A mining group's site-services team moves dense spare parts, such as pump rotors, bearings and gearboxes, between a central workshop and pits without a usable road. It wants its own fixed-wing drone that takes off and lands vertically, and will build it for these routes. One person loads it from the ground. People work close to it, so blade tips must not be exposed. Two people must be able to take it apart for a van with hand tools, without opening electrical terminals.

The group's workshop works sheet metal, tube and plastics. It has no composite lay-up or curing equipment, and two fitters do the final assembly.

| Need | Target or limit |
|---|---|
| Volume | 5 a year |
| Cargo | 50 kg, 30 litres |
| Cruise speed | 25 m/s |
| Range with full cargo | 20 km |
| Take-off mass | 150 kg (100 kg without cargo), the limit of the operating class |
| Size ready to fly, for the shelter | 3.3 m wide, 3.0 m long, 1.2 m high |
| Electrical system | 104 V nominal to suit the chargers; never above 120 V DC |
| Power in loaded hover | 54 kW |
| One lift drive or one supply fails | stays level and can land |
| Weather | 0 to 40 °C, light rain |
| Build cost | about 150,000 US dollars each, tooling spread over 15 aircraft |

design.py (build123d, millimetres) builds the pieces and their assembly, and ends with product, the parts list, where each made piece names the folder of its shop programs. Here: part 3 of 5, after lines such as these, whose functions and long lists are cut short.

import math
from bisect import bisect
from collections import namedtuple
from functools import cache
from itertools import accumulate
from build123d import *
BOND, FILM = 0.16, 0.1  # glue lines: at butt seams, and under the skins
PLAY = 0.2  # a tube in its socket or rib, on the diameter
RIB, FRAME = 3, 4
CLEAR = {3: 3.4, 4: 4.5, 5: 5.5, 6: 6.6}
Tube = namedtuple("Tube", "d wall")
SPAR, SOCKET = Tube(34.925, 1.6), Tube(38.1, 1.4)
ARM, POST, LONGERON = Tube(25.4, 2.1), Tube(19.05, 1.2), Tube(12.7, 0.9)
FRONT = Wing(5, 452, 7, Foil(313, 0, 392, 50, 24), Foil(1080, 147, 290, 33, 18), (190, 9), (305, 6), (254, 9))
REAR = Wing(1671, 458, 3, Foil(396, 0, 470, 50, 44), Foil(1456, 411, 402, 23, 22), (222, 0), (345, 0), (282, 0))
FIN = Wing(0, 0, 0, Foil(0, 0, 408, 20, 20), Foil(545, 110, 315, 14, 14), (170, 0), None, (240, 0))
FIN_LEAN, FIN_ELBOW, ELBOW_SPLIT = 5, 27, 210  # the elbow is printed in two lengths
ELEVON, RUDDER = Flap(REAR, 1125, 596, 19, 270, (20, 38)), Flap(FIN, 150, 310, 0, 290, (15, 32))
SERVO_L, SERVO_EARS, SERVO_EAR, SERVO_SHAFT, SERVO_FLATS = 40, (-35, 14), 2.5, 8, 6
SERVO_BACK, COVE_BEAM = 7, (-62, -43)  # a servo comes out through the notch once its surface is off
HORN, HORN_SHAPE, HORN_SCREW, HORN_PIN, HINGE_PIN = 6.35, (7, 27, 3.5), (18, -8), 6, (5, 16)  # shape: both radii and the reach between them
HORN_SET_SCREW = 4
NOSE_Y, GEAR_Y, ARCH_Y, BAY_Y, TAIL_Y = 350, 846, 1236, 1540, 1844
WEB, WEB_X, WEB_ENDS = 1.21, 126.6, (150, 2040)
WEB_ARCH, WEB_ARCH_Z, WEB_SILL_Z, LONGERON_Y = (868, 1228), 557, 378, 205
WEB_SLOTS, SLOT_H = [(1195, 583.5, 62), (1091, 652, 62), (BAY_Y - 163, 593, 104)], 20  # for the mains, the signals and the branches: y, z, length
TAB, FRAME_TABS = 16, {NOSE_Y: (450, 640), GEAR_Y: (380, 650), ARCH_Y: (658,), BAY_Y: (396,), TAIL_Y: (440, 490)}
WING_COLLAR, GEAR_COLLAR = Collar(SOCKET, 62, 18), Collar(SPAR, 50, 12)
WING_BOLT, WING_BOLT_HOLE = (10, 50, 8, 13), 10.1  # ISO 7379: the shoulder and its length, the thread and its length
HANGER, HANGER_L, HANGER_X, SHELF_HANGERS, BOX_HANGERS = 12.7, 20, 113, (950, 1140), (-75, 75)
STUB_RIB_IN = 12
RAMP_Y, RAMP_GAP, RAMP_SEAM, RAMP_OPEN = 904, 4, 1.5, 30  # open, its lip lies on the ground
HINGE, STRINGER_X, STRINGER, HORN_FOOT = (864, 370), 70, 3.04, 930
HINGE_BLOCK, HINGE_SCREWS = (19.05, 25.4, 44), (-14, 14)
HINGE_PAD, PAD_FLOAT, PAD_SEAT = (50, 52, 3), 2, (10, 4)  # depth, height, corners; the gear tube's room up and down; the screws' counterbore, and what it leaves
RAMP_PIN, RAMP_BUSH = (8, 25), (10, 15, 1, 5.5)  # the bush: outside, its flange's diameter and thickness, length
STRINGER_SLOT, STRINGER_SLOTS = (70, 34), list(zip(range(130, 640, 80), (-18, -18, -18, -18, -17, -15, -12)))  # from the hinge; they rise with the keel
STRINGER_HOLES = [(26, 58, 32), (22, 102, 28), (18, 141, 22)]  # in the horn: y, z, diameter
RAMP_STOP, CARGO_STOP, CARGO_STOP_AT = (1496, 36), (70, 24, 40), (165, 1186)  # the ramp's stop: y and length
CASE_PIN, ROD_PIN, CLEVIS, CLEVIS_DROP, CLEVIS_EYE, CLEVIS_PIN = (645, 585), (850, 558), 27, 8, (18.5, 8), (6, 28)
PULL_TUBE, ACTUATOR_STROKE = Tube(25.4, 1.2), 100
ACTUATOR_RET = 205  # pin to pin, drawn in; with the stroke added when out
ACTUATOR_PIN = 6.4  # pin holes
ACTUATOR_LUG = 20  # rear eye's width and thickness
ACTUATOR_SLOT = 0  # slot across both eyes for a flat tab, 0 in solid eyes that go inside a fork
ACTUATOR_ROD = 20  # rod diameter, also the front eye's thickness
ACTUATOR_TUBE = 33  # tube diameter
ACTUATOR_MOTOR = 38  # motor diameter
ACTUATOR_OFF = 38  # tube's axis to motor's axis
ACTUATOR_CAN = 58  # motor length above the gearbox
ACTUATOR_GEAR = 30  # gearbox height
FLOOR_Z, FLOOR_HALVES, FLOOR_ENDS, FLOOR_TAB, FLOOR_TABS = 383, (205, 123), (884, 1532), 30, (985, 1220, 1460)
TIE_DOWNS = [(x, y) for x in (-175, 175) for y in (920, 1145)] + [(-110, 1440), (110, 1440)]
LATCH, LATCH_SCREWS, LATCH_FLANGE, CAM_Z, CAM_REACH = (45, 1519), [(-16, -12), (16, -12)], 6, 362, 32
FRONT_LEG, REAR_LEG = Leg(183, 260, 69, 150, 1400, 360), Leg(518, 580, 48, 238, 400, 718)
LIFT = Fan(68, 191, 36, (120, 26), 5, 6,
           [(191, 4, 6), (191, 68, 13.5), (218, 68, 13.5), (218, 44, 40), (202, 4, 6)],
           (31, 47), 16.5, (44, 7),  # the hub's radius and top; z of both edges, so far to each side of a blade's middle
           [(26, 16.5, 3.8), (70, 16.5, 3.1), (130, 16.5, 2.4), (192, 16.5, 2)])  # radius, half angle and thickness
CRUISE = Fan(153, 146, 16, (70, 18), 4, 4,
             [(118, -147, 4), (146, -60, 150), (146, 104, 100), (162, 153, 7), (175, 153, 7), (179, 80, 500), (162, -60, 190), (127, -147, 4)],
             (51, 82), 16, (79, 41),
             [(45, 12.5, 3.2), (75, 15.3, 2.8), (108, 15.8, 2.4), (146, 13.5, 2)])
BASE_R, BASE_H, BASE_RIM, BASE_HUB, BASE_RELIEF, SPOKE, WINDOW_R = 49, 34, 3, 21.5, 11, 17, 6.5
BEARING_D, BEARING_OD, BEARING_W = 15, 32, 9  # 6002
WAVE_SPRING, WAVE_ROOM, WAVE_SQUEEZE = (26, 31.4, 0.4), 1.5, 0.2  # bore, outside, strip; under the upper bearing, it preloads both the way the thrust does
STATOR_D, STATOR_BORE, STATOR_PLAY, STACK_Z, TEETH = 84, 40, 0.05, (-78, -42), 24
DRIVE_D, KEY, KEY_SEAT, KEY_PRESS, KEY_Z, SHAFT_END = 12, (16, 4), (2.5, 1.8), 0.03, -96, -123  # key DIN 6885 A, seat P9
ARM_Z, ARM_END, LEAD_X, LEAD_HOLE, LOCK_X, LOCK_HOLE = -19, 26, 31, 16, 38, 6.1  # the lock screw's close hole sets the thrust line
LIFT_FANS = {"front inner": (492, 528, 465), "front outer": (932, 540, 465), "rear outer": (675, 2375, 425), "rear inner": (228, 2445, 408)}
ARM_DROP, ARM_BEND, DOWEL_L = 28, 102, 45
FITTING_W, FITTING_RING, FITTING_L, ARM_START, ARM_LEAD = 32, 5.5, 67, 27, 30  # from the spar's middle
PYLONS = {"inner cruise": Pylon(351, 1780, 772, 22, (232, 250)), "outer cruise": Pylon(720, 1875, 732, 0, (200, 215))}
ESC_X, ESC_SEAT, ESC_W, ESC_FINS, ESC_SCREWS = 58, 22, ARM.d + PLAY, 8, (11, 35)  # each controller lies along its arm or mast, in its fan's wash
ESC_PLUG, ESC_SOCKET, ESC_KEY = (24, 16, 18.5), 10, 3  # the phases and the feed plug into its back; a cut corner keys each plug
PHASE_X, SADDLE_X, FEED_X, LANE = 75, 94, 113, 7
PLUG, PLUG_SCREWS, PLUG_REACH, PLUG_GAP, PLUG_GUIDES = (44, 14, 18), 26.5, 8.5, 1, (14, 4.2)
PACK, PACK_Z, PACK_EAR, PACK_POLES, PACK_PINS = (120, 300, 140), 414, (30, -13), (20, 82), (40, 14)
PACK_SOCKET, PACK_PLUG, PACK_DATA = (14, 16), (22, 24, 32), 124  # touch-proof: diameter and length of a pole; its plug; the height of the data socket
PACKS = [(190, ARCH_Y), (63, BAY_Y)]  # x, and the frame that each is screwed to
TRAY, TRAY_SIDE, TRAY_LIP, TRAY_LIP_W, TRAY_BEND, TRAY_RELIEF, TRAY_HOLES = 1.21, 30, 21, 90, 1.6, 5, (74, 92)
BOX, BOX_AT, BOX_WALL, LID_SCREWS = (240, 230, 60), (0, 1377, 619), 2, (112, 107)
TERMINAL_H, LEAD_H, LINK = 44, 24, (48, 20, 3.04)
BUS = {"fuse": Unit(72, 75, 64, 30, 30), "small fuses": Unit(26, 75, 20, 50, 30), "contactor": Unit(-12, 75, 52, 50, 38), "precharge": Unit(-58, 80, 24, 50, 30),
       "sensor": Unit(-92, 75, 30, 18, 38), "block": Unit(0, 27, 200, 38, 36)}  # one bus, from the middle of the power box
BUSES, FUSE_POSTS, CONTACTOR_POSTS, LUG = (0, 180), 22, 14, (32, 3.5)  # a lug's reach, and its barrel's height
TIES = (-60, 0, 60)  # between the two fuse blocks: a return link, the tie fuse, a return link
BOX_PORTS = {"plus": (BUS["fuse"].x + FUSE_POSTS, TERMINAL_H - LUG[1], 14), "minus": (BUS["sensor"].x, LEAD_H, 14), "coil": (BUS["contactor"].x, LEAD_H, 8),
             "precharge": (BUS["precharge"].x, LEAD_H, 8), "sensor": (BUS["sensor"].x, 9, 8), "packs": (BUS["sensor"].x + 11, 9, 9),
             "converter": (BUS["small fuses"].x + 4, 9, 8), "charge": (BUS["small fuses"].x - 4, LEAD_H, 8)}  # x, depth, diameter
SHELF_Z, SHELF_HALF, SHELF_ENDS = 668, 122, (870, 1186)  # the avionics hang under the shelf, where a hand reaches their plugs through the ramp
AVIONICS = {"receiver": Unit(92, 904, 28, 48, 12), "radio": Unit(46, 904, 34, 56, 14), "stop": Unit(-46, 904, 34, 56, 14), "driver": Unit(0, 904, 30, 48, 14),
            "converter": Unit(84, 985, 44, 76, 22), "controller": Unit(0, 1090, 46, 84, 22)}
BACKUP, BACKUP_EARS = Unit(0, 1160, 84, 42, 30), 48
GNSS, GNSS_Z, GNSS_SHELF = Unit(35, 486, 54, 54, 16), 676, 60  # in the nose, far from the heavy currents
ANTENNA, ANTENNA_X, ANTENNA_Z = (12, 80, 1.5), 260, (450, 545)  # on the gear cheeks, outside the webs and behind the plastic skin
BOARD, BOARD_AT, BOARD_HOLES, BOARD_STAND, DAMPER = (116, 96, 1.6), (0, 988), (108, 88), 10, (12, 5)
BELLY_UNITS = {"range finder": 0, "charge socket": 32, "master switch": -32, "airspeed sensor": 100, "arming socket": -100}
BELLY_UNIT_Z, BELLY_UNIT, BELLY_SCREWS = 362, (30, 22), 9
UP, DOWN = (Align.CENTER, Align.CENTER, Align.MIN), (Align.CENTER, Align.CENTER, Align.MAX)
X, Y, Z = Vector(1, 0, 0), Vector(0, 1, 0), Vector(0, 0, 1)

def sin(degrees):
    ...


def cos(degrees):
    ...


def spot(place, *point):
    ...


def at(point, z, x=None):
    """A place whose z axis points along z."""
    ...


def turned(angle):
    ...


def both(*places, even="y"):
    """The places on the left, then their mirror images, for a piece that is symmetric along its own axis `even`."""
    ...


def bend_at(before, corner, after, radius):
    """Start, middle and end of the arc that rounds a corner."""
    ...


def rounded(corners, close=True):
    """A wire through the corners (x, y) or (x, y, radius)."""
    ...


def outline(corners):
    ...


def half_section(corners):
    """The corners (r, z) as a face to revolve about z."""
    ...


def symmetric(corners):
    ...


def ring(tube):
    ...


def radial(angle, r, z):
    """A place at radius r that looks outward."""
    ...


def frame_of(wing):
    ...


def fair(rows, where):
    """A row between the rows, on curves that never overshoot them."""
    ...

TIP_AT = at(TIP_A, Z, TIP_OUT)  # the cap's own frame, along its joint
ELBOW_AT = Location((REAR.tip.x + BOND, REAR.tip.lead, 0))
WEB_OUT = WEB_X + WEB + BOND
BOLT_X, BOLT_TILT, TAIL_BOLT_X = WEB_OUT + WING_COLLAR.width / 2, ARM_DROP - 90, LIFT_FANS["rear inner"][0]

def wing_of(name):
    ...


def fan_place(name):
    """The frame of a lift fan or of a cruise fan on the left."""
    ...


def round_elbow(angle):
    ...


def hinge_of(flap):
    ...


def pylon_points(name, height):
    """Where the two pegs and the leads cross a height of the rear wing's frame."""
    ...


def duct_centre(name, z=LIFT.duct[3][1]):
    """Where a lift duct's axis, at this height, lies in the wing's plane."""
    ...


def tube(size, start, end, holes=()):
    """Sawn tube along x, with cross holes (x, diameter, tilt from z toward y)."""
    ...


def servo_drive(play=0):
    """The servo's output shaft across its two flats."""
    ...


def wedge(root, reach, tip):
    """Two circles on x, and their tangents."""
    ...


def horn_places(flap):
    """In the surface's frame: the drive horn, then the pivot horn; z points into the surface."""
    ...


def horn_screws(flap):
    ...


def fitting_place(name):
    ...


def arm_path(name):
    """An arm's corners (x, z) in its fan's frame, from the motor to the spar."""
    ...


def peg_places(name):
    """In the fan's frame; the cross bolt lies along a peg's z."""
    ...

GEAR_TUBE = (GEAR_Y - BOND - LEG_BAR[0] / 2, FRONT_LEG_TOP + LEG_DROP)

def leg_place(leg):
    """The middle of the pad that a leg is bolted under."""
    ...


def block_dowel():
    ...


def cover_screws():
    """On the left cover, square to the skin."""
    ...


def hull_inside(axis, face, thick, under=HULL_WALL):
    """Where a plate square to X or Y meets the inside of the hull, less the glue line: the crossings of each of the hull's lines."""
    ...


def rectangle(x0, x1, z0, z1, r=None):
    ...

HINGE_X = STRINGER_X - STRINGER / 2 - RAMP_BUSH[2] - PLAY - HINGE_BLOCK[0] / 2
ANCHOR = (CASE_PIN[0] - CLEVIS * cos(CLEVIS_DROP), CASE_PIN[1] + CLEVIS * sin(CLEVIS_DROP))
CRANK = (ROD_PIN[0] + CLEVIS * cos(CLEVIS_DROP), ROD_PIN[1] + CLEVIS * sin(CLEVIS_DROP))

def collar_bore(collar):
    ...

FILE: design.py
@cache
def make_stringer():
    """Flat: x aft and y up from the ramp's hinge. Its horn carries the crank tube, and its heel meets the gear frame when the ramp is open."""
    keel = sorted((p[-1].Y - HINGE[0], p[-1].Z - HINGE[1]) for p in hull_inside(X, STRINGER_X - STRINGER / 2, STRINGER) if p and GEAR_Y - 200 < p[-1].Y < BAY_Y + 200)
    start, end, top = RAMP_Y + 24 - HINGE[0], FLOOR_ENDS[1] - HINGE[0], FLOOR_Z - HINGE[1]
    bottom = [(y, fair(keel, y)[0]) for y in (start + (end - start) * k / 8 for k in range(9))]
    heel = [Vector(GEAR_Y + FRAME - HINGE[0], z).rotate(Axis.Z, RAMP_OPEN) for z in (-22, -32)]
    crank, eye, foot = Vector(CRANK) - Vector(HINGE), CLEVIS_EYE[0] + 1, HORN_FOOT - HINGE[0]
    horn_ = [(foot, top, 15), (crank.X + eye, crank.Y + eye, eye - 1), (crank.X - eye, crank.Y + eye, eye - 1), (-10, -10)]
    corners = [bottom[-1], (end, top), *horn_, *((p.X, p.Y) for p in heel), (start, -18, 6), bottom[0]]
    with BuildPart() as plate:
        with BuildSketch():
            add(Face(Wire([*rounded(corners, False).edges(), Edge.make_spline(bottom)])).without_holes())
            with Locations(*((y - HINGE[0], top) for y in FLOOR_TABS)):
                Rectangle(FLOOR_TAB, 2 * FRAME)
            Circle((RAMP_BUSH[0] + PLAY / 2) / 2, mode=Mode.SUBTRACT)
            with Locations(crank):
                Circle((PULL_TUBE.d + PLAY) / 2, mode=Mode.SUBTRACT)
            for y, z, d in STRINGER_HOLES:
                with Locations((y, z)):
                    Circle(d / 2, mode=Mode.SUBTRACT)
            with Locations(*STRINGER_SLOTS):
                SlotOverall(*STRINGER_SLOT, mode=Mode.SUBTRACT)
        extrude(amount=STRINGER / 2, both=True)
    return plate.part


@cache
def make_clevis_link():
    """Two of them, bonded on the anchor tube or the crank tube, hold an eye of the actuator."""
    with BuildPart() as link:
        with BuildSketch():
            add(wedge(CLEVIS_EYE[0], CLEVIS, CLEVIS_EYE[1]))
            Circle((PULL_TUBE.d + PLAY) / 2, mode=Mode.SUBTRACT)
            with Locations((CLEVIS, 0)):
                Circle(CLEVIS_PIN[0] / 2, mode=Mode.SUBTRACT)
        extrude(amount=STRINGER / 2, both=True)
    return link.part


def make_anchor_tube():
    return tube(PULL_TUBE, -WEB_OUT - 3, WEB_OUT + 3)


def make_crank_tube():
    return tube(PULL_TUBE, -STRINGER_X - 4, STRINGER_X + 4)


PAD_EYE = (GEAR_TUBE[0] - GEAR_Y, GEAR_TUBE[1] - HINGE[1])


def pad_outline():
    deep, high, r = HINGE_PAD
    return outline(rectangle(-deep, 0, PAD_EYE[1] - high / 2, PAD_EYE[1] + high / 2, r))


def pad_eye():
    with BuildSketch() as eye:
        with Locations(PAD_EYE):
            SlotOverall(SPAR.d + PLAY + 2 * PAD_FLOAT, SPAR.d + PLAY, 90)
    return eye.sketch.face()


@cache
def make_hinge_pad():
    """An eye under the hinge's screws. It passes the actuator's pull and its push to the gear tube, and leaves the tube free to bow in a landing."""
    with BuildPart() as pad:
        extrude(Plane.YZ * pad_outline(), HINGE_BLOCK[0] / 2, both=True)
        extrude(Plane.YZ * pad_eye(), HINGE_BLOCK[0], both=True, mode=Mode.SUBTRACT)
        with Locations(*(at((0, -HINGE_PAD[0], z), -Y) for z in HINGE_SCREWS)):
            CounterBoreHole(CLEAR[5] / 2, PAD_SEAT[0] / 2, HINGE_PAD[0] - PAD_SEAT[1])
    return pad.part


@cache
def make_cargo_stop():
    """Keeps wide cargo off the side packs' plugs."""
    width, deep, high = CARGO_STOP
    with BuildPart() as stop:
        with BuildSketch(Plane.YZ):
            add(outline([(0, 0), (deep, 0), (deep, RIB), (RIB, high), (0, high)]))
        extrude(amount=width / 2, both=True)
        with Locations((0, RIB, RIB)):
            with GridLocations(width / 2 - 1, 0, 2, 1):
                Box(width / 2 - RIB, deep, high, align=(Align.CENTER, Align.MIN, Align.MIN), mode=Mode.SUBTRACT)
    return stop.part


def make_cargo_floor():
    (front, rear), (wide, narrow), step = FLOOR_ENDS, FLOOR_HALVES, WEB_ARCH[1] - 6
    with BuildPart() as floor:
        with BuildSketch():
            add(outline(symmetric([(wide, front, 15), (wide, step, 15), (narrow, step, 5), (narrow, rear, 6)])))
            with Locations(*((side * STRINGER_X, y) for side in (1, -1) for y in FLOOR_TABS)):
                Rectangle(STRINGER + PLAY, FLOOR_TAB + PLAY, mode=Mode.SUBTRACT)
            with Locations((STRINGER_X, front), (-STRINGER_X, front)):  # round the stringers' horns
                Rectangle(STRINGER + PLAY, 2 * (HORN_FOOT + 14 - front), mode=Mode.SUBTRACT)
            with Locations(*TIE_DOWNS):
                SlotOverall(36, 8, 90, mode=Mode.SUBTRACT)
            with Locations(*((x, y) for x in (-128, 0, 128) for y in range(970, 1500, 85) if not x or y < ARCH_Y - 60)):
                Circle(30, mode=Mode.SUBTRACT)
            with Locations(*((side * LATCH[0] + x, LATCH[1] + y) for side in (1, -1) for x, y in LATCH_SCREWS)):
                Circle(CLEAR[4] / 2, mode=Mode.SUBTRACT)
        extrude(amount=FRAME)
    return floor.part


@cache
def make_hinge_block():
    with BuildPart() as block:
        Box(*HINGE_BLOCK, align=(Align.CENTER, Align.MIN, Align.CENTER))
        with Locations(*(at((0, 0, z), Y) for z in HINGE_SCREWS)):
            Cylinder(2.5, HINGE_BLOCK[1], align=UP, mode=Mode.SUBTRACT)  # M5
        with Locations(at((0, HINGE[0] - GEAR_Y - FRAME, 0), X)):
            Cylinder(RAMP_PIN[0] / 2, HINGE_BLOCK[0], mode=Mode.SUBTRACT)
    return block.part


# ---------------------------------------------------------------- supply and avionics

TRAY_L, TRAY_W = BAY_Y - ARCH_Y - FRAME - FILM, 2 * (PACKS[0][0] - WEB_OUT - TRAY)


def channel(half, high):
    """The section of a U, bent from the tray's sheet; its inside floor lies on y = 0."""
    return outline([*symmetric([(half + TRAY, high), (half + TRAY, -TRAY, TRAY_BEND + TRAY)]), *symmetric([(-half, high), (-half, 0, TRAY_BEND)])])


@cache
def make_pack_tray():
    """A rail for one pack: two sides bent up, and a lip bent down at each end. z = 0 is the pack's underside."""
    with BuildPart() as tray:
        extrude(Plane.XZ * channel(TRAY_W / 2, TRAY_SIDE), TRAY_L / 2 - TRAY_RELIEF, both=True)
        extrude(Plane((0, 0, -TRAY), -Y, X) * channel(TRAY_L / 2 - TRAY, TRAY_LIP - TRAY), TRAY_LIP_W / 2, both=True)
        with GridLocations(0, TRAY_HOLES[1], 1, 3):
            Hole(TRAY_HOLES[0] / 2)
        with Locations(*(at((side * PACK_EAR[0], -TRAY_L / 2, PACK_EAR[1]), Y) for side in (1, -1))):
            Cylinder(3.2, TRAY, align=UP, mode=Mode.SUBTRACT)  # clinch nut M5
    return tray.part


def unit_screws(unit):
    """A bought unit's two tapped holes, from its middle."""
    x, y = (unit.width / 2 - 8, 0) if unit.width > unit.length else (0, unit.length / 2 - 8)
    return [(x, y), (-x, -y)]


def bus_places(name):
    """In the power box: the units hang from its roof. The rear bus is the front one turned round."""
    return [turned(angle) * at((BUS[name].x, -BUS[name].y, -BOX_WALL), -Z, X) for angle in BUSES]


@cache
def make_power_box():
    """The front bus's half; turned round, it is the rear one's too."""
    width, length, high = BOX
    lead_z = -BOX_WALL - LEAD_H
    with BuildPart() as box:
        with BuildSketch():
            RectangleRounded(width, length, 8)
        extrude(amount=-high)
        with BuildSketch(Plane.XY.offset(-BOX_WALL)):
            RectangleRounded(width - 2 * BOX_WALL, length - 2 * BOX_WALL, 6)
            with GridLocations(2 * LID_SCREWS[0], 2 * LID_SCREWS[1], 2, 2):
                Circle(7, mode=Mode.SUBTRACT)
        extrude(amount=-high, mode=Mode.SUBTRACT)
        with Locations(*((side * HANGER_X, y) for side in (1, -1) for y in BOX_HANGERS)):
            Cylinder(CLEAR[4] / 2, BOX_WALL, align=DOWN, mode=Mode.SUBTRACT)
        with Locations(*(spot(place, *s) for name in BUS for place in bus_places(name) for s in unit_screws(BUS[name]))):
            Cylinder(CLEAR[4] / 2, BOX_WALL, align=UP, mode=Mode.SUBTRACT)
        with Locations((0, 0, -high)):
            with GridLocations(2 * LID_SCREWS[0], 2 * LID_SCREWS[1], 2, 2):
                Cylinder(1.15, 10, align=UP, mode=Mode.SUBTRACT)
        for x, drop, d in BOX_PORTS.values():
            with Locations(*(turned(angle) * at((x, -length / 2, -BOX_WALL - drop), Y) for angle in BUSES)):
                Cylinder(d / 2, 3 * BOX_WALL, mode=Mode.SUBTRACT)
        with BuildSketch(Plane.YZ):
            with Locations(*((side * BUS["block"].y, lead_z) for side in (1, -1))):
                SlotOverall(6 * LANE + 6, 10)
        extrude(amount=width, both=True, mode=Mode.SUBTRACT)
        split(bisect_by=Plane.XZ.offset(FILM / 2))
    return box.part


def make_power_lid():
    with BuildPart() as lid:
        with BuildSketch():
            RectangleRounded(*BOX[:2], 8)
            with GridLocations(2 * LID_SCREWS[0], 2 * LID_SCREWS[1], 2, 2):
                Circle(CLEAR[3] / 2, mode=Mode.SUBTRACT)
            with GridLocations(16, 0, 11, 1):
                SlotOverall(40, 4, 90, mode=Mode.SUBTRACT)
        extrude(amount=BOX_WALL)
    return lid.part


@cache
def make_bus_link():
    pitch, width, thick = LINK
    with BuildPart() as link:
        with BuildSketch():
            SlotCenterToCenter(pitch, width)
            with GridLocations(pitch / 2, 0, 3, 1):
                Circle(CLEAR[6] / 2, mode=Mode.SUBTRACT)
        extrude(amount=thick)
    return link.part


def shelf_places(name):
    """Under the shelf; receivers and converters come in pairs."""
    unit = AVIONICS[name]
    return [at((x, unit.y, SHELF_Z), -Z, -X) for x in (unit.x, -unit.x)[:1 + (name in ("receiver", "converter"))]]


def gnss_places():
    return [Location((x, GNSS.y, GNSS_Z + RIB)) for x in (GNSS.x, -GNSS.x)]


def gnss_screws():
    return [spot(place, *s) for place in gnss_places() for s in unit_screws(GNSS)]


def make_compass_shelf():
    with BuildPart() as shelf:
        with BuildSketch():
            with Locations((0, GNSS.y)):
                Rectangle(2 * (WEB_X - BOND), GNSS_SHELF)
                Rectangle(2 * (WEB_X + WEB), TAB)
                with GridLocations(2 * 94, 0, 2, 1):
                    Circle(20, mode=Mode.SUBTRACT)
            with Locations(*((p.X, p.Y) for p in gnss_screws())):
                Circle(CLEAR[3] / 2, mode=Mode.SUBTRACT)
        extrude(amount=RIB)
    return shelf.part


def board_holes():
    return [(x * BOARD_HOLES[0] / 2, y * BOARD_HOLES[1] / 2) for x in (1, -1) for y in (1, -1)]


def shelf_screws():
    units = [spot(place, *s) for name in AVIONICS if name != "controller" for place in shelf_places(name) for s in unit_screws(AVIONICS[name])]
    return [(p.X, p.Y) for p in units] + [(BOARD_AT[0] + x, BOARD_AT[1] + y) for x, y in board_holes()]


def make_avionics_shelf():
    """With its leads unplugged from below, four screws let it down into the cargo bay."""
    with BuildPart() as shelf:
        with BuildSketch():
            add(outline(rectangle(-SHELF_HALF, SHELF_HALF, *SHELF_ENDS, 10)))
            with Locations(*((side * HANGER_X, y) for side in (1, -1) for y in SHELF_HANGERS)):
                Circle(CLEAR[4] / 2, mode=Mode.SUBTRACT)
            with Locations(*shelf_screws(), (BACKUP_EARS, BACKUP.y), (-BACKUP_EARS, BACKUP.y)):
                Circle(CLEAR[3] / 2, mode=Mode.SUBTRACT)
            with Locations(*((side * 66, 1085) for side in (1, -1))):
                RectangleRounded(68, 96, 12, mode=Mode.SUBTRACT)
            with Locations(BOARD_AT):
                RectangleRounded(90, 74, 12, mode=Mode.SUBTRACT)
        extrude(amount=RIB)
    return shelf.part


def make_safety_board():
    with BuildPart() as board:
        with BuildSketch():
            Rectangle(*BOARD[:2])
            with Locations(*board_holes()):
                Circle(1.6, mode=Mode.SUBTRACT)
        extrude(amount=BOARD[2])
    return board.part


# ---------------------------------------------------------------- bought parts

HEX_KEYS = {3: 2, 4: 2.5, 5: 3, 6: 4}


def hex_socket(top, key, deep):
    with BuildSketch(Plane.XY.offset(top)) as hexagon:
        RegularPolygon(key / 2, 6, major_radius=False)
    return Solid.extrude(hexagon.sketch.face(), (0, 0, -deep))


@cache
def button_screw(d, length):
    r, high = min(0.95 * d, 5.25), 0.55 * d
    with BuildPart() as screw:
        revolve(half_section([(0, -length), (0.38 * d, -length), (d / 2, 0.12 * d - length), (d / 2, 0), (r, 0), (r, 0.1 * d), (0.75 * r, 0.4 * d), (0.42 * d, high), (0, high)]))
        add(hex_socket(high, HEX_KEYS[d], 0.55 * high), mode=Mode.SUBTRACT)
    return screw.part


@cache
def hex_bolt(d, length):
    flats, high = {3: (5.5, 2), 5: (8, 3.5)}[d]
    with BuildPart() as bolt:
        with BuildSketch():
            RegularPolygon(flats / 2, 6, major_radius=False)
        extrude(amount=high)
        Cylinder(d / 2, length, align=DOWN)
    return bolt.part


def tapping_screw(length=9.5):
    with BuildPart() as screw:
        revolve(half_section([(0, -length), (0.3, -length), (1.45, 2.3 - length), (1.45, 0), (2.75, 0), (2.75, 1.4), (1.8, 2.4), (0, 2.4)]))
        with Locations(*(Location((0, 0, 2.4), (0, 0, angle)) for angle in (0, 90))):
            Box(2.8, 0.6, 1.3, align=DOWN, mode=Mode.SUBTRACT)
    return screw.part


@cache
def set_screw(d, length):
    with BuildPart() as screw:
        revolve(half_section([(0, -length), (0.4 * d, -length), (d / 2, 0.1 * d - length), (d / 2, 0), (0, 0)]))
        add(hex_socket(0, d / 2, d / 2), mode=Mode.SUBTRACT)
    return screw.part


def bearing_rings():
    race = [(10.2, 0), (10.2, BEARING_W / 2 - 0.3), (11, BEARING_W / 2 - 0.3), (11, BEARING_W / 2 + 0.3), (10.2, BEARING_W / 2 + 0.3), (10.2, BEARING_W)]
    return [revolve(half_section([*race, (d / 2, BEARING_W), (d / 2, 0)])) for d in (BEARING_OD, BEARING_D)]

def wave_spring():
    """Three waves; its crests are drawn as far into the bearing as it is squeezed."""
    (bore, outside, strip), count = WAVE_SPRING, 36
    rise = (WAVE_ROOM + WAVE_SQUEEZE - strip) / 2
    rims = [Edge.make_spline([radial(360 * k / count, d / 2, rise * (1 + cos(3 * 360 * k / count))).position for k in range(count)], periodic=True) for d in (bore, outside)]
    return Solid.extrude(Face.make_surface_from_curves(*rims), Z * strip)


def shoulder_screw():
    """The shoulder's end lies on z = 0."""
    (r, long, thread, reach), neck = (WING_BOLT[0] / 2, WING_BOLT[1], WING_BOLT[2] / 2, WING_BOLT[3]), 3.1
    with BuildPart() as screw:
        revolve(half_section([(0, -reach), (thread, -reach), (thread, -neck), (neck, -neck), (neck, 0), (r, 0), (r, long), (8, long), (8, long + 7), (0, long + 7)]))
        add(hex_socket(long + 7, 5, 4.2), mode=Mode.SUBTRACT)
    return screw.part


def nut(d, flats, hexagon, high):
    with BuildPart() as body:
        with BuildSketch():
            RegularPolygon(flats / 2, 6, major_radius=False)
        extrude(amount=hexagon)
        Cylinder(0.46 * flats, high, align=UP)
        Hole(d / 2)
    return body.part


def bush(bore, outside, z0, z1):
    with BuildPart() as part:
        extrude(Plane.XY.offset(z0) * ring(Tube(outside, (outside - bore) / 2)), z1 - z0)
    return part.part


def clinch_nut():
    with BuildPart() as body:
        revolve(half_section([(2.5, -0.9), (3.2, -0.9), (3.2, 0), (4.35, 0), (4.35, 2), (2.5, 2)]))
    return body.part


def dowel(d, length):
    with BuildPart() as pin:
        Cylinder(d / 2, length, align=UP)
        chamfer(pin.edges().filter_by(GeomType.CIRCLE), 0.5)
    return pin.part


def parallel_key():
    with BuildPart() as key:
        with BuildSketch():
            SlotOverall(*KEY)
        extrude(amount=KEY[1])
    return key.part


def plug_face(play=0):
    with BuildSketch() as face:
        Rectangle(ESC_PLUG[0] + play, ESC_PLUG[1] + play)
        chamfer(face.vertices().group_by(Axis.X)[0], ESC_KEY)
    return face.sketch


def plug_places():
    """In a controller's frame, at the floors of its sockets; the keys face opposite ways."""
    return [at((x - SADDLE_X, ESC_SEAT + ESC_SOCKET, 0), -Y, X * side) for x, side in ((PHASE_X, 1), (FEED_X, -1))]


def controller_screws(out=0):
    """In a controller's frame, so far outside its two flanks."""
    return [at((x * ESC_SCREWS[0], ESC_SCREWS[1], side * (ESC_W / 2 + out)), Z * side) for side in (1, -1) for x in (1, -1)]


def controller_plug():
    with BuildPart() as plug:
        extrude(plug_face(), ESC_PLUG[2])
    return plug.part


def controller(fan):
    """Potted motor controller along x from its saddle: its back, with two sockets, lies on y = ESC_SEAT; the fins stand along the wash."""
    length, high = fan.esc
    with BuildPart() as esc:
        with Locations((ESC_X - SADDLE_X + length / 2, ESC_SEAT, 0)):
            Box(length, high, ESC_W, align=(Align.CENTER, Align.MIN, Align.CENTER))
            with GridLocations(6, 0, length // 6, 1):
                Box(1.5, high + ESC_FINS, ESC_W, align=(Align.CENTER, Align.MIN, Align.CENTER))
        for place in plug_places():
            extrude(place * plug_face(FILM), ESC_SOCKET, mode=Mode.SUBTRACT)
        with Locations(*controller_screws()):
            Cylinder(1.5, 8, align=DOWN, mode=Mode.SUBTRACT)
    return esc.part


def root_connector(pins):
    """One half of a blind-mate pair; z runs from the pair's middle back through the rib. The wing's half has the pins, and two long guide pins lead them in."""
    (width, high, deep), face = PLUG, PLUG_GAP / 2
    guides = [(side * PLUG_GUIDES[0], PLUG_GUIDES[1] * (-1 if pins else 1), face) for side in (1, -1)]
    with BuildPart() as plug:
        with BuildSketch(Plane.XY.offset(face)):
            RectangleRounded(width, high, 2)
        extrude(amount=PLUG_REACH + RIB + deep - face)
        with Locations((0, 0, PLUG_REACH + RIB)):
            Box(2 * PLUG_SCREWS + 8, high, 6, align=UP)
        with GridLocations(2 * PLUG_SCREWS, 0, 2, 1):
            Hole(1.5)
        with Locations((0, 0, face)):
            with GridLocations(LANE, 0, 6, 1):
                Cylinder(2, 8, align=DOWN) if pins else Cylinder(2, 9, align=UP, mode=Mode.SUBTRACT)
        for guide in guides:
            if pins:
                add(Location(guide) * revolve(half_section([(0, -14), (0.4, -14), (1.5, -10), (1.5, 0), (0, 0)]), mode=Mode.PRIVATE))
            else:
                with Locations(at(guide, -Z)):
                    CounterSinkHole(1.55, 2.4, 15, 90)
    return plug.part


def servo_case(flap):
    """The output's axis is z; the screws' heads bear on z = 0."""
    width, high = flap.servo
    with BuildPart() as case:
        with Locations((sum(SERVO_EARS) / 2, 0, 0)):
            Box(SERVO_L, width, high, align=DOWN)
            Box(SERVO_EARS[1] - SERVO_EARS[0] + 7, width, SERVO_EAR, align=DOWN)
        with Locations(*((x, 0, 0) for x in SERVO_EARS)):
            Hole(1.6, SERVO_EAR)
        Hole(SERVO_SHAFT / 2 + 0.1, 4)
    return case.part


def servo_output():
    with BuildPart() as shaft:
        with Locations((0, 0, -4)):
            Cylinder(SERVO_SHAFT / 2, 4 + SERVO_BACK - SERVO_EAR, align=UP)
        extrude(servo_drive(), SERVO_BACK - SERVO_EAR + HORN_PIN)
    return shaft.part


def battery_pack():
    """The front face lies on y = 0, with the ear, the poles, the data socket and a handle; two pins stand at the back."""
    length, high = PACK[1:]
    with BuildPart() as pack:
        Box(*PACK, align=(Align.CENTER, Align.MIN, Align.MIN))
        fillet(pack.edges().filter_by(Axis.Y), 4)
        with Locations((0, 0, 1 - TRAY_LIP)):
            Box(TRAY_LIP_W - 6, 3, 2 * TRAY_LIP, align=(Align.CENTER, Align.MAX, Align.MIN))
        with Locations((0, 0, high / 2 - 20)):
            Box(70, 16, 8, align=(Align.CENTER, Align.MAX, Align.CENTER))
            Box(56, 11, 8, align=(Align.CENTER, Align.MAX, Align.CENTER), mode=Mode.SUBTRACT)
        with Locations((0, 0, PACK_DATA)):
            Box(12, 12, 14, align=(Align.CENTER, Align.MAX, Align.MAX))
        for side in (1, -1):
            with Locations(at((side * PACK_EAR[0], 0, PACK_EAR[1]), Y)):
                Cylinder(CLEAR[5] / 2, 6, mode=Mode.SUBTRACT)
            with Locations(at((side * PACK_POLES[0], 0, PACK_POLES[1]), -Y)):
                Cylinder(PACK_SOCKET[0] / 2, PACK_SOCKET[1], align=UP)
            with Locations(at((side * PACK_PINS[0], length, PACK_PINS[1]), Y)):
                Cylinder(4, 3 * FRAME, align=UP)
    return pack.part


def pack_plug():
    """A latching angle plug on a pole; its cable leaves upward."""
    width, deep, high = PACK_PLUG
    with BuildPart() as plug:
        with Locations((0, 0, -width / 2)):
            Box(width, deep, high, align=(Align.CENTER, Align.MAX, Align.MIN))
        fillet(plug.edges().filter_by(Axis.Y).group_by(Axis.Z)[0], 8)
        with Locations(at((0, 0, 0), -Y)):
            Cylinder(PACK_SOCKET[0] / 2, PACK_SOCKET[1], align=UP, mode=Mode.SUBTRACT)
    return plug.part


def tie_fuse():
    with BuildPart() as fuse:
        with BuildSketch():
            SlotCenterToCenter(*LINK[:2])
            with GridLocations(LINK[0], 0, 2, 1):
                Circle(CLEAR[6] / 2, mode=Mode.SUBTRACT)
        extrude(amount=LINK[2])
        with Locations((0, 0, -1)):
            Box(30, 24, 14, align=(Align.CENTER, Align.CENTER, Align.CENTER))
    return fuse.part


def boxed_unit(unit, thread, posts=(), bore=0):
    """A unit in its case: two tapped holes in the base, and terminal posts with M6 on top."""
    with BuildPart() as case:
        with BuildSketch():
            RectangleRounded(unit.width, unit.length, 4)
        extrude(amount=unit.height)
        chamfer(case.edges().group_by(Axis.Z)[-1], 1.5)
        for post in posts:
            with Locations((*post, TERMINAL_H)):
                Cylinder(8, TERMINAL_H - unit.height, align=DOWN)
                Hole(3, 12)
        if thread:
            with Locations(*unit_screws(unit)):
                Cylinder(thread / 2, 8, align=UP, mode=Mode.SUBTRACT)
        if bore:
            with Locations(at((0, 0, LEAD_H), Y)):
                Cylinder(bore / 2, unit.length, mode=Mode.SUBTRACT)
    return case.part


def cable_lug():
    reach, high = LUG
    with BuildPart() as lug:
        with BuildSketch():
            with Locations((0, -3)):
                RectangleRounded(15, 22, 3)
        extrude(amount=LINK[2])
        with Locations(at((0, -reach, LINK[2] + high), Y)):
            Cylinder(7, reach - 10, align=UP)
            Cylinder(5, reach - 14, align=UP, mode=Mode.SUBTRACT)
        Hole(CLEAR[6] / 2)
    return lug.part


def belly_unit(foot, bore=0):
    """A unit on the back of the gear frame that looks down through the belly; foot: how far it reaches below its screws."""
    width, deep = BELLY_UNIT
    with BuildPart() as unit:
        Box(width, deep, 28, align=(Align.CENTER, Align.MAX, Align.CENTER))
        with Locations((0, -deep / 2, 0)):
            with Locations((0, 0, -foot / 2)):
                Box(20, 13, foot)
            if bore:
                with Locations((0, 0, -foot)):
                    Cylinder(bore / 2, 14, align=UP, mode=Mode.SUBTRACT)
        with Locations(*(at((x, 0, 0), Y) for x in (-BELLY_SCREWS, BELLY_SCREWS))):
            Cylinder(1.5, 8, align=DOWN, mode=Mode.SUBTRACT)
    return unit.part


def pitot_tube():
    with BuildPart() as pitot:
        sweep(ring(Tube(6, 1.5)), Plane.YZ * rounded([(0, 0), (0, -50, 15), (90, -50)], False))
    return pitot.part


def ramp_bush():
    outside, flange, thick, length = RAMP_BUSH
    bore = RAMP_PIN[0] / 2 + 0.03
    with BuildPart() as bearing:
        revolve(half_section([(bore, -thick), (flange / 2, -thick), (flange / 2, 0), (outside / 2, 0), (outside / 2, length - thick), (bore, length - thick)]))
    return bearing.part


def make_actuator_housing():
    low = ACTUATOR_LUG / 2 + 4  # gearbox's underside
    top = ACTUATOR_RET - ACTUATOR_ROD / 2 - ACTUATOR_PIN / 2 - 4
    with BuildPart() as housing:
        with BuildSketch(Plane.XY.offset(low)):
            with Locations((-ACTUATOR_OFF / 2, 0)):
                SlotCenterToCenter(ACTUATOR_OFF, ACTUATOR_MOTOR + 6)
        extrude(amount=ACTUATOR_GEAR)
        fillet(housing.edges().group_by(Axis.Z)[0] + housing.edges().group_by(Axis.Z)[-1], 2.5)
        with BuildSketch(Plane.XY.offset(low + ACTUATOR_GEAR * 0.6)):
            with Locations((-ACTUATOR_OFF / 2, 0)):
                SlotCenterToCenter(ACTUATOR_OFF, ACTUATOR_MOTOR + 7)
                SlotCenterToCenter(ACTUATOR_OFF, ACTUATOR_MOTOR + 5, mode=Mode.SUBTRACT)
        extrude(amount=0.6, mode=Mode.SUBTRACT)  # gearbox joint
        with Locations((0, 0, low / 2 + 1)):
            Box(ACTUATOR_LUG, ACTUATOR_LUG, low + 2)
        with Locations(Location((0, 0, 0), (90, 0, 0))):
            Cylinder(ACTUATOR_LUG / 2, ACTUATOR_LUG)
            Cylinder(ACTUATOR_PIN / 2, 2 * ACTUATOR_LUG, mode=Mode.SUBTRACT)
        if ACTUATOR_SLOT:
            with Locations((0, 0, -2)):
                Box(2 * ACTUATOR_LUG, ACTUATOR_SLOT, ACTUATOR_LUG, mode=Mode.SUBTRACT)
        with Locations((-ACTUATOR_OFF * 0.9, 0, low - 5)):
            Cylinder(5, 12)  # cable gland
            Cylinder(2.5, 30)  # cable, cut short
        with Locations((0, 0, (low + ACTUATOR_GEAR + top) / 2)):
            Cylinder(ACTUATOR_TUBE / 2, top - low - ACTUATOR_GEAR)
        with Locations((0, 0, top - 7)):
            Cylinder(ACTUATOR_TUBE / 2 + 1.5, 14)  # end cap with the wiper
        with Locations((0, 0, low + ACTUATOR_GEAR - 2)):
            Cylinder(ACTUATOR_ROD / 2 + 0.15, ACTUATOR_RET, align=(Align.CENTER, Align.CENTER, Align.MIN), mode=Mode.SUBTRACT)
    return housing.part


def make_actuator_motor():
    with BuildPart() as motor:
        with Locations((-ACTUATOR_OFF, 0, ACTUATOR_LUG / 2 + 4 + ACTUATOR_GEAR)):
            Cylinder(ACTUATOR_MOTOR / 2 - 2, ACTUATOR_CAN, align=(Align.CENTER, Align.CENTER, Align.MIN))
            fillet(motor.edges().group_by(Axis.Z)[-1], 3)
    return motor.part


def make_actuator_rod():
    with BuildPart() as rod:
        with Locations((0, 0, ACTUATOR_RET + ACTUATOR_ROD / 2)):
            Cylinder(ACTUATOR_ROD / 2, ACTUATOR_RET + ACTUATOR_ROD / 2 - ACTUATOR_LUG / 2 - 4 - ACTUATOR_GEAR, align=(Align.CENTER, Align.CENTER, Align.MAX))
        chamfer(rod.edges().group_by(Axis.Z)[-1], 2)
        with Locations(Location((0, 0, ACTUATOR_RET), (90, 0, 0))):
            Cylinder(ACTUATOR_PIN / 2, 2 * ACTUATOR_ROD, mode=Mode.SUBTRACT)
        if ACTUATOR_SLOT:
            with Locations((0, 0, ACTUATOR_RET + 2)):
                Box(2 * ACTUATOR_ROD, ACTUATOR_SLOT, ACTUATOR_ROD, mode=Mode.SUBTRACT)
    return rod.part


def antenna():
    with BuildPart() as strip:
        Box(*ANTENNA, align=UP)
        with Locations((0, ANTENNA[1] / 2 - 8, 0)):
            Box(8, 10, 6, align=UP)
    return strip.part


def latch_housing():
    with BuildPart() as housing:
        with BuildSketch():
            add(outline(symmetric([(LATCH_SCREWS[1][0] + 5, LATCH_SCREWS[1][1] - 5, 4), (LATCH_SCREWS[1][0] + 5, 11, 10)])))
        extrude(amount=-LATCH_FLANGE)
        Cylinder(10, FLOOR_Z - CAM_Z - 3.2, align=DOWN)
        with Locations(*LATCH_SCREWS):
            Hole(2)  # M4
        Hole(6.1)
    return housing.part


def latch_cam():
    """The spindle's slotted end lies flush in the ramp's skin."""
    with BuildPart() as cam:
        Cylinder(6, 46, align=DOWN)
        with BuildSketch(Plane.XY.offset(CAM_Z - FLOOR_Z)):
            with Locations((0, (CAM_REACH - 7) / 2)):
                SlotCenterToCenter(CAM_REACH - 7, 14, 90)
        extrude(amount=3)
        with Locations((0, 0, -46)):
            Box(1.6, 12, 4, mode=Mode.SUBTRACT)
    return cam.part


def grommet():
    """Lines the leads' hole in an arm or mast, flush with the tube."""
    with BuildPart() as liner:
        add(bush(LEAD_HOLE - 2, LEAD_HOLE - FILM, -ARM.d, 0))
        add(tube(ARM, -LEAD_HOLE, LEAD_HOLE), mode=Mode.INTERSECT)
    return liner.part


def oval_grommet(long):
    """Keeps the cables off the edge of a web's slot; its flange is bonded on at z = 0."""
    with BuildPart() as liner:
        for grown, amount in ((6, 1.5), (-FILM, -WEB - 2)):
            with BuildSketch():
                SlotOverall(long + grown, SLOT_H + grown)
                SlotOverall(long - 3, SLOT_H - 3, mode=Mode.SUBTRACT)
            extrude(amount=amount)
    return liner.part


def backup_battery():
    """Hangs by its two ears."""
    unit = BACKUP
    with BuildPart() as battery:
        add(boxed_unit(unit, 0))
        with BuildSketch():
            SlotCenterToCenter(2 * BACKUP_EARS, 12)
            with GridLocations(2 * BACKUP_EARS, 0, 2, 1):
                Circle(CLEAR[3] / 2, mode=Mode.SUBTRACT)
        extrude(amount=RIB)
    return battery.part


def damper():
    with BuildPart() as pad:
        Box(DAMPER[0], DAMPER[0], DAMPER[1], align=UP)
    return pad.part


# ---------------------------------------------------------------- places; of each pair the left copy comes first

F, R = frame_of(FRONT), frame_of(REAR)
Site = namedtuple("Site", "name side fan place hand")  # hand: 1 is counter-clockwise as seen from upstream
FANS = [Site(name, side, LIFT, both(fan_place(name))[side], (1 if side else -1) * (1 if wing_of(name) is FRONT else -1)) for side in (0, 1) for name in LIFT_FANS]
FANS += [Site(name, side, CRUISE, both(fan_place(name))[side], -1) for side in (0, 1) for name in PYLONS]
ESCS = [both(fan_place(site.name) * at((SADDLE_X, 0, ARM_Z), -Z, X), even="z")[site.side] for site in FANS]  # on the inboard side
FITTINGS = [both(fitting_place(site.name), even="z")[site.side] for site in FANS[:8]]
MOTORS = [site.place for site in FANS]
LIFTS, CRUISES = MOTORS[:8], MOTORS[8:]
FINS = both(R * ELBOW_AT * round_elbow(90 + FIN_LEAN), even="z")
TIPS, DUCT_COVES, ELBOWS, ELEVONS = (both(place, even="x") for place in (F * TIP_AT, R * Location(duct_centre("rear outer")), R * ELBOW_AT, R * hinge_of(ELEVON)))
RUDDERS = [fin * hinge_of(RUDDER) for fin in FINS]
ON_CHEEK = at((SERVO_EAR - SERVO_BACK, 0, 0), X, Y)


def on_flaps(places, even="y"):
    """Places in a surface's frame, on both elevons and then on both rudders."""
    left = [ELEVONS[0] * p for p in places(ELEVON)]
    return both(*left, even=even) + [rudder * p for rudder in RUDDERS for p in places(RUDDER)]


SERVOS = on_flaps(lambda flap: [ON_CHEEK])
HINGE_PINS = on_flaps(lambda flap: [at((flap.span - HORN_PIN, 0, 0), X)])
DRIVE_HORNS, PIVOT_HORNS = (on_flaps(lambda flap: [horn_places(flap)[k]]) for k in (0, 1))
HORN_SCREWS = on_flaps(horn_screws)
HORN_SET_SCREWS = [p * at((0, -SERVO_FLATS / 2 - HORN_SET_SCREW, HORN / 2), -Y) for p in DRIVE_HORNS]
WING_FITTINGS = both(*(fitting_place(name) for name in list(LIFT_FANS)[:3]), even="z")
BLOCKS = [p for leg in (FRONT_LEG, REAR_LEG) for p in both(leg_place(leg), even="x")]
WING_COLLARS = [p for w in (FRONT, REAR) for p in both(frame_of(w) * at((WEB_OUT, *w.spar), X, (0, sin(BOLT_TILT), cos(BOLT_TILT))))]
BOLT_END = math.sqrt(collar_bore(WING_COLLAR) ** 2 - WING_BOLT[0] ** 2 / 4)  # where a shoulder meets the far side of its bore
WING_BOLTS = [p * at((BOLT_END, 0, WING_COLLAR.width / 2), -X) for p in WING_COLLARS] + [p * at((0, BOLT_END, 0), -Y) for p in FITTINGS[3::4]]
HANGERS = [p for y, z in [*((y, SHELF_Z + RIB) for y in SHELF_HANGERS), *((BOX_AT[1] + y, BOX_AT[2]) for y in BOX_HANGERS)]
           for p in both(at((WEB_X - BOND, y, z), Z, -X))]
SLOTS = [p for y, z, _ in WEB_SLOTS for p in both(at((WEB_OUT, y, z), X, Y))]
LEGS = both(leg_place(FRONT_LEG)) + both(leg_place(REAR_LEG))
DOWELS = [p for f in WING_FITTINGS[:3] for p in both(f * radial(90, -DOWEL_L / 2, 0))] + [p * block_dowel() * Location((0, 0, -DOWEL_L / 2)) for p in BLOCKS]
PEGS = [site.place * peg for site in FANS[8:] for peg in peg_places(site.name)]
PLUGS = [p for w in (FRONT, REAR) for out in (-1, 1) for p in both(frame_of(w) * at((w.root.x - STUB_RIB_IN + RIB + PLUG_REACH, *w.plug), X * out, Y))]  # hull, then wing
HULL_PLUGS, WING_PLUGS = (0, 1, 4, 5), (2, 3, 6, 7)
PACK_PLACES = [Location((side * x, y, PACK_Z)) for x, y in PACKS for side in (1, -1)]
POLES = [p * Location((side * PACK_POLES[0], 0, PACK_POLES[1])) for p in PACK_PLACES for side in (1, -1)]
TRAYS = [p * Location((0, FRAME + TRAY_L / 2, 0)) for p in PACK_PLACES]
IN_BOX = Location(BOX_AT)
ON_POSTS = [IN_BOX * turned(angle) * Location((0, 0, -BOX_WALL - TERMINAL_H - LINK[2])) for angle in BUSES]
LINKS = [p * Location((x, -y, 0), turn) for p in ON_POSTS for x, y, turn in (
    (BUS["fuse"].x - FUSE_POSTS - LINK[0] / 2, BUS["fuse"].y, 0), (BUS["contactor"].x - CONTACTOR_POSTS, BUS["contactor"].y - LINK[0] / 2, 90))]
LUGS = [p * Location((BOX_PORTS["plus"][0], -BUS["fuse"].y, 0)) for p in ON_POSTS]
TIE_PLACES = [ON_POSTS[0] * Location((x, 0, 0), 90) for x in TIES]
TERMINALS = [p * Location((x * LINK[0] / 2, 0, 0)) for p in LINKS + TIE_PLACES for x in (1, -1)] + LINKS[::2] + LUGS
BUS_UNITS = {name: [IN_BOX * p for p in bus_places(name)] for name in BUS}
BELLY_PLACES = {name: Location((x, GEAR_Y + FRAME, BELLY_UNIT_Z), 180) for name, x in BELLY_UNITS.items()}
HINGE_BLOCKS = both(Location((HINGE_X, GEAR_Y + FRAME, HINGE[1])), even="x")
RAMP_PINS = both(at((HINGE_X - HINGE_BLOCK[0] / 2, *HINGE), X))
CASE_AT, ROD_AT = Vector(0, *CASE_PIN), Vector(0, *ROD_PIN)
CASE = at(CASE_AT, ROD_AT - CASE_AT, X.cross(CASE_AT - ROD_AT))
ROD_OUT = (ROD_AT - CASE_AT).length - ACTUATOR_RET  # the stroke that is left with the ramp shut
CLEVISES = [at((side * (ACTUATOR_LUG + STRINGER + 2 * PLAY) / 2, *centre), X, pin - Vector(0, *centre)) for centre, pin in ((ANCHOR, CASE_AT), (CRANK, ROD_AT)) for side in (1, -1)]
ANTENNAS = [at((side * ANTENNA_X, GEAR_Y + FRAME, z), Y, -X) for z in ANTENNA_Z for side in (1, -1)]
COVER_PLACES = both(*cover_screws())
LATCHES = both(Location((*LATCH, FLOOR_Z)), even="x")
ON_SHELF = at((*BOARD_AT, SHELF_Z), -Z, -X)
CONTROLLER = shelf_places("controller")[0] * Location((0, 0, DAMPER[1]))
FLIP = at((0, 0, 0), -Z, X)
UNDER_SHELF = Location((0, BACKUP.y, SHELF_Z)) * FLIP
GROMMETS = [esc * at((x - SADDLE_X, 0, 0), -Y, X) for esc in ESCS for x in (PHASE_X, FEED_X)]
LEAD_BUSHES = [m * Location((LEAD_X, 0, -BASE_H)) for m in MOTORS]
LEAD_BUSHES += [both(fitting_place(site.name) * Location((ARM_LEAD, 0, -FITTING_W / 2)))[site.side] for site in FANS[:8]]


def rib_places(frame, x):
    return both(frame * at((x + RIB / 2, 0, 0), X, Y), even="z")


def frame_place(y):
    return at((0, y + FRAME, 0), -Y, X)


def cheek_places(y):
    return frame_place(y), at((0, y, 0), Y, -X)


def along_span(wing, x, place):
    return both(frame_of(wing) * Location((x, *place)))


def lifted(place, side):
    """Each skin stands half a glue line off the chord."""
    return place * Location((0, 0, side * BOND / 2))


# ---------------------------------------------------------------- cables

RED, BLACK, GREY, PHASES = "red rubber", "black rubber", "grey rubber", ("yellow rubber", "blue rubber", "orange rubber")
MAIN_D, CHARGE_D, SIGNAL_D, COAX_D = 11.5, 6, 3, 2.5  # 50 mm2; 2 x 2.5 mm2; a screened multicore
PLUG_BACK, ESC_BACK = PLUG_REACH + RIB + PLUG[2], ESC_SEAT + ESC_SOCKET - ESC_PLUG[2] + 1.5
BOX_LEADS, FORE_LOOM = BOX_AT[2] - BOX_WALL - LEAD_H, 604


def cable(d, finish, *corners, ends_on="airframe"):
    """A cable through its corners, each rounded; a corner may be (point, radius)."""
    bent = lambda c: isinstance(c, tuple) and len(c) == 2
    points, radii = zip(*((Vector(c[0]), c[1]) if bent(c) else (Vector(c), 3.2 * d) for c in corners))
    stops = [("airframe", points[0], points[1] - points[0])]
    for before, corner, after, radius in zip(points, points[1:], points[2:], radii[1:]):
        start, middle, end = bend_at(before, corner, after, radius)
        stops += [("airframe", *stop) for stop in ((start, corner - before), *[(middle, end - start)] * ((end - start).length > radius), (end, after - corner))]
    stops.append((ends_on, points[-1], points[-1] - points[-2]))
    return {"d": d, "finish": finish, "through": [[body, [round(c, 2) for c in p], xyz(v.normalized())] for body, p, v in stops]}


def twin(d, finish, *corners):
    """A cable on the left, and its mirror image."""
    left = cable(d, finish, *corners)
    return [left, left | {"through": [[body, *([-v[0], *v[1:]] for v in vectors)] for body, *vectors in left["through"]]}]


def xyz(v):
    return [round(c, 4) for c in Vector(v)]


def within(place, *points):
    return [spot(place, *p) for p in points]


def lane(y, k):
    return y + (k - 2.5) * LANE


def fan_of(name):
    return LIFT if name in LIFT_FANS else CRUISE


def contact(wing, k, face, out=0):
    """The back of a root connector, in the wing (1) or in the pod (-1)."""
    return wing.root.x - STUB_RIB_IN + RIB + PLUG_REACH + face * (PLUG_BACK + out), lane(wing.plug[0], k), wing.plug[1]


def phase_leads():
    """Three cores from each controller's back through the arm or mast to the stator."""
    leads = []
    for name in [*LIFT_FANS, *PYLONS]:
        fan = fan_of(name)
        for k, finish in enumerate(PHASES):
            u, v = (0.58 * fan.wire * f(180 - 120 * k) for f in (cos, sin))
            plug, *corners, winding = within(fan_place(name), (PHASE_X + v + 1, -ESC_BACK, ARM_Z - u), (PHASE_X + v + 1, v + 5.3, ARM_Z - u),
                                             (LEAD_X + u - 0.6, v, ARM_Z + 3 - u), (LEAD_X + u - 0.6, v, STACK_Z[0] + fan.stack + 4))
            leads += twin(fan.wire, finish, plug, (corners[0], 3.1 * fan.wire), corners[1], winding)
    return leads


def cores(name):
    """Plus, minus and CAN to a controller: diameter, finish, and the core's place in the holes and in the tube."""
    d = fan_of(name).feed
    return [(d, RED, -1.5, -d / 2 - 0.1, 6), (d, BLACK, -1.5, d / 2 + 0.1, 6), (SIGNAL_D, GREY, 3.5, 0, -1.5)]


def feed(name, k, way_, foot_z=0):
    """One of the three cores. way_(p) gives its corners before the point p of the wing's frame, where it enters the fitting or the pylon."""
    d, finish, along, up, beyond = cores(name)[k]
    motor, wing = fan_place(name), frame_of(wing_of(name))
    if name in PYLONS:
        foot = pylon_points(name, foot_z + along)[2] + Vector(beyond, -up)
        path = [*way_(foot), spot(wing, foot)]
    else:
        hole = fitting_place(name) * Location((ARM_LEAD + along, up, 0))
        path = [*way_(spot(wing.inverse() * hole, 0, 0, -FITTING_W / 2)), spot(hole, 0, 0, beyond), (spot(motor, arm_path(name)[1][0], beyond, ARM_Z + up), ARM_BEND - up)]
    return twin(d, finish, *path, *within(motor, (FEED_X + along, beyond, ARM_Z + up), (FEED_X + along, -ESC_BACK, ARM_Z + up)))


def wing_looms():
    """From the root connectors to the controllers and servos. Contacts: two feeds, signals, two feeds, signals."""
    leads, over = [], lambda p, z: (*p[:2], z)
    for k in range(3):
        leads += feed("front inner", k, lambda p: within(F, contact(FRONT, 3 + k, 1), contact(FRONT, 3 + k, 1, 20), p + Vector(-45, 17, 8), p - X * 6))
        leads += feed("front outer", k, lambda p: within(F, contact(FRONT, k, 1), contact(FRONT, k, 1, 12), over(contact(FRONT, k, 1, 60), 18),
                                                         over(contact(FRONT, k, 1, 450), 15), p - X * 24))
        leads += feed("rear outer", k, lambda p: within(R, contact(REAR, k, 1), contact(REAR, k, 1, 130), p - X * 20))
        leads += feed("outer cruise", k, lambda p: within(R, contact(REAR, 3 + k, 1), contact(REAR, 3 + k, 1, 12), over(contact(REAR, 3 + k, 1, 72 - 6 * k), 12),
                                                          (550 - 12 * k, p.Y + (-5, 3, 10)[k], 12 + 4 * (k == 2)), p - X * (110, 150, 110)[k]), foot_z=-2)
    elevon, case, beam = ELEVONS[0], sum(SERVO_EARS) / 2 - SERVO_L / 2, sum(COVE_BEAM) / 2
    start = [over(contact(REAR, 5, 1, out), 4.5) for out in (0, 8)]
    leads += twin(4, GREY, *within(R, *start, (470, 312, 20), (590, 395, 19), (645, 402, 8), (700, 452, 0)), *within(elevon, (-38, -70, 0), (-38, case, 0)))
    corner = R * ELBOW_AT * Location((FIN_ELBOW * sin(47.5) / cos(47.5), FIN.plug[0], 0))
    leads += twin(4, GREY, *within(elevon, (-30, case, 0), (-30, beam - 30, 0), (-2, beam - 30, 0), (-2, beam, 0), (ELEVON.span + 14, beam, 0)), (corner.position, FIN_ELBOW),
                  *within(FINS[0], (RUDDER.x - 32, FIN.plug[0], 0), (RUDDER.x - 32, RUDDER.y + case, 0)))
    return leads


def controller_port(y, out=0):
    """On the flight controller's left side."""
    unit = AVIONICS["controller"]
    return spot(CONTROLLER, -unit.width / 2 - out, y, unit.height / 2)


def pod_looms():
    """From the fuse blocks and the flight controller to the root connectors and the four controllers in the tail."""
    def branch(bus, k, x, z):
        y = lane(BOX_AT[1] + bus * BUS["block"].y, k * 0.85 + 0.4)
        return [(BUS["block"].width / 2, y, BOX_LEADS), (BOX[0] / 2 + 8, y, BOX_LEADS), (x, y, z)]

    def forward(x, k):
        return [(x + 12, GEAR_Y, FORE_LOOM - 8), *within(F, (x - 10, lane(FRONT.plug[0], k), 90), (x - 10, *contact(FRONT, k, -1)[1:]), contact(FRONT, k, -1))]

    def to_root(x, z, k):
        turn = 322 - LANE * k
        return [(x, BAY_Y + 20, z), *within(R, (x + 30, 60 + 3 * k, z - 535), (turn, 130 + 4 * k, 32), (turn, 228 + 2 * k, 32), (turn, *contact(REAR, k, -1)[1:]), contact(REAR, k, -1))]

    def to_tail(x, z):
        return [(x, BAY_Y + 20, z), spot(R, x + 14, 130, z - 522)]

    def from_controller(k, x, z):
        return [controller_port(8 * k), controller_port(8 * k, x - AVIONICS["controller"].width / 2), (x, ARCH_Y - 30, z), (x, BAY_Y - 100, z)]

    def down_to_fitting(start, x, z):
        return lambda p: [*start, *to_tail(x, z), *within(R, (x + 14, p.Y, 42), (x + 14, p.Y, p.Z))]

    def over_to_pylon(start, x, z):
        return lambda p: [*start, *to_tail(x, z), *within(R, (x + 36, 235, 48), (x + 36, p.Y, p.Z))]
    leads = []
    for k, finish in enumerate((RED, BLACK)):
        for bus, x, pin in ((-1, 160 + LANE * k, k), (1, 174 + LANE * k, 3 + k)):
            leads += twin(6, finish, *branch(bus, k, x, FORE_LOOM), *forward(x, pin))
        for d, slot, x, pin in ((6, 2 + k, 191 - LANE * k, k), (4, 4 + k, 177 - LANE * k, 3 + k)):
            leads += twin(d, finish, *branch(-1, slot, x, 580), *to_root(x, 575, pin))
        x = 154 + LANE * k
        leads += feed("rear inner", k, down_to_fitting(branch(1, 3 - k, x, 583), x, 575))
        leads += feed("inner cruise", k, over_to_pylon(branch(1, 5 - k, x, 591), x, 584), foot_z=36)
    leads += feed("rear inner", 2, down_to_fitting(from_controller(3, 143, 607), 145, 591))
    leads += feed("inner cruise", 2, over_to_pylon(from_controller(2, 148, 607), 166, 592), foot_z=36)
    for k, (d, pin) in enumerate(((4, 2), (SIGNAL_D, 5))):
        leads += twin(d, GREY, *from_controller(k, 158 - 5 * k, 611), *to_root(184 - 11 * k, 591, pin))
    for k, pin in enumerate((2, 5)):
        out = WEB_OUT + 16 + 6 * k - AVIONICS["controller"].width / 2
        leads += twin(SIGNAL_D, GREY, controller_port(4 * k - 14), controller_port(4 * k - 14, out), (186 + 6 * k, 960, FORE_LOOM + 8), *forward(186 + 6 * k, pin))
    return leads


def mains():
    """Each pair of packs in series, plus to the main fuse and minus through the current sensor; the precharge unit bridges the contactor."""
    leads, (slot_y, slot_z, _) = [], WEB_SLOTS[0]
    pole = lambda pack, side: spot(pack, side * PACK_POLES[0], -PACK_PLUG[1] / 2, PACK_POLES[1] + PACK_PLUG[2] - PACK_PLUG[0] / 2)
    for bus, angle in enumerate(BUSES):
        box = IN_BOX * turned(angle) * Location((0, 0, -BOX_WALL))
        near, far = PACK_PLACES[2 * bus:2 * bus + 2][::1 - 2 * bus]
        for finish, start, port, y in ((RED, pole(near, -1), "plus", BUS["fuse"].y + LUG[0]), (BLACK, pole(far, 1), "minus", BUS["block"].y + BUS["block"].length / 2)):
            end = spot(box, BOX_PORTS[port][0], -y, -BOX_PORTS[port][1])
            through_web = [(start.X, slot_y + 12, slot_z), (end.X, slot_y + 12, slot_z + (end.Z - slot_z) / 4), (end.X, BOX_AT[1] - BOX[1] / 2, end.Z)]
            leads.append(cable(MAIN_D, finish, start, *([(end.X, start.Y, end.Z)] if bus else through_web), end))
        a, b = pole(near, 1), pole(far, -1)
        leads.append(cable(MAIN_D, "orange rubber", a, *([a + Z * 45, b + Z * 45] if bus else [(p.X, slot_y - 12, slot_z) for p in (a, b)]), b))
        for pack, beside in ((near, 1.7), (far, -1.7)):  # cell voltages and temperatures join CAN at the current sensor
            start, end = spot(pack, 0, -6, PACK_DATA), spot(box, BOX_PORTS["packs"][0] + beside, -BUS["sensor"].y - BUS["sensor"].length / 2, -BOX_PORTS["packs"][1])
            through_web = [start + Z * 16, (0.92 * start.X, slot_y, slot_z), (end.X, slot_y, slot_z), (end.X, ARCH_Y, end.Z)]
            leads.append(cable(SIGNAL_D, GREY, start, *([(start.X, start.Y, end.Z), (end.X, start.Y - 28, end.Z)] if bus else through_web), end))
        unit, fuses = BUS["precharge"], BUS["small fuses"]
        leads.append(cable(2, RED, *within(box, (fuses.x, -58, -fuses.height), (fuses.x, -58, -41), (unit.x, -58, -41), (unit.x, -58, -unit.height))))
        leads.append(cable(2, RED, *within(box, (unit.x, unit.length / 2 - unit.y, -LEAD_H), (unit.x, -BUS["block"].y - BUS["block"].length / 2, -LEAD_H))))
    return leads
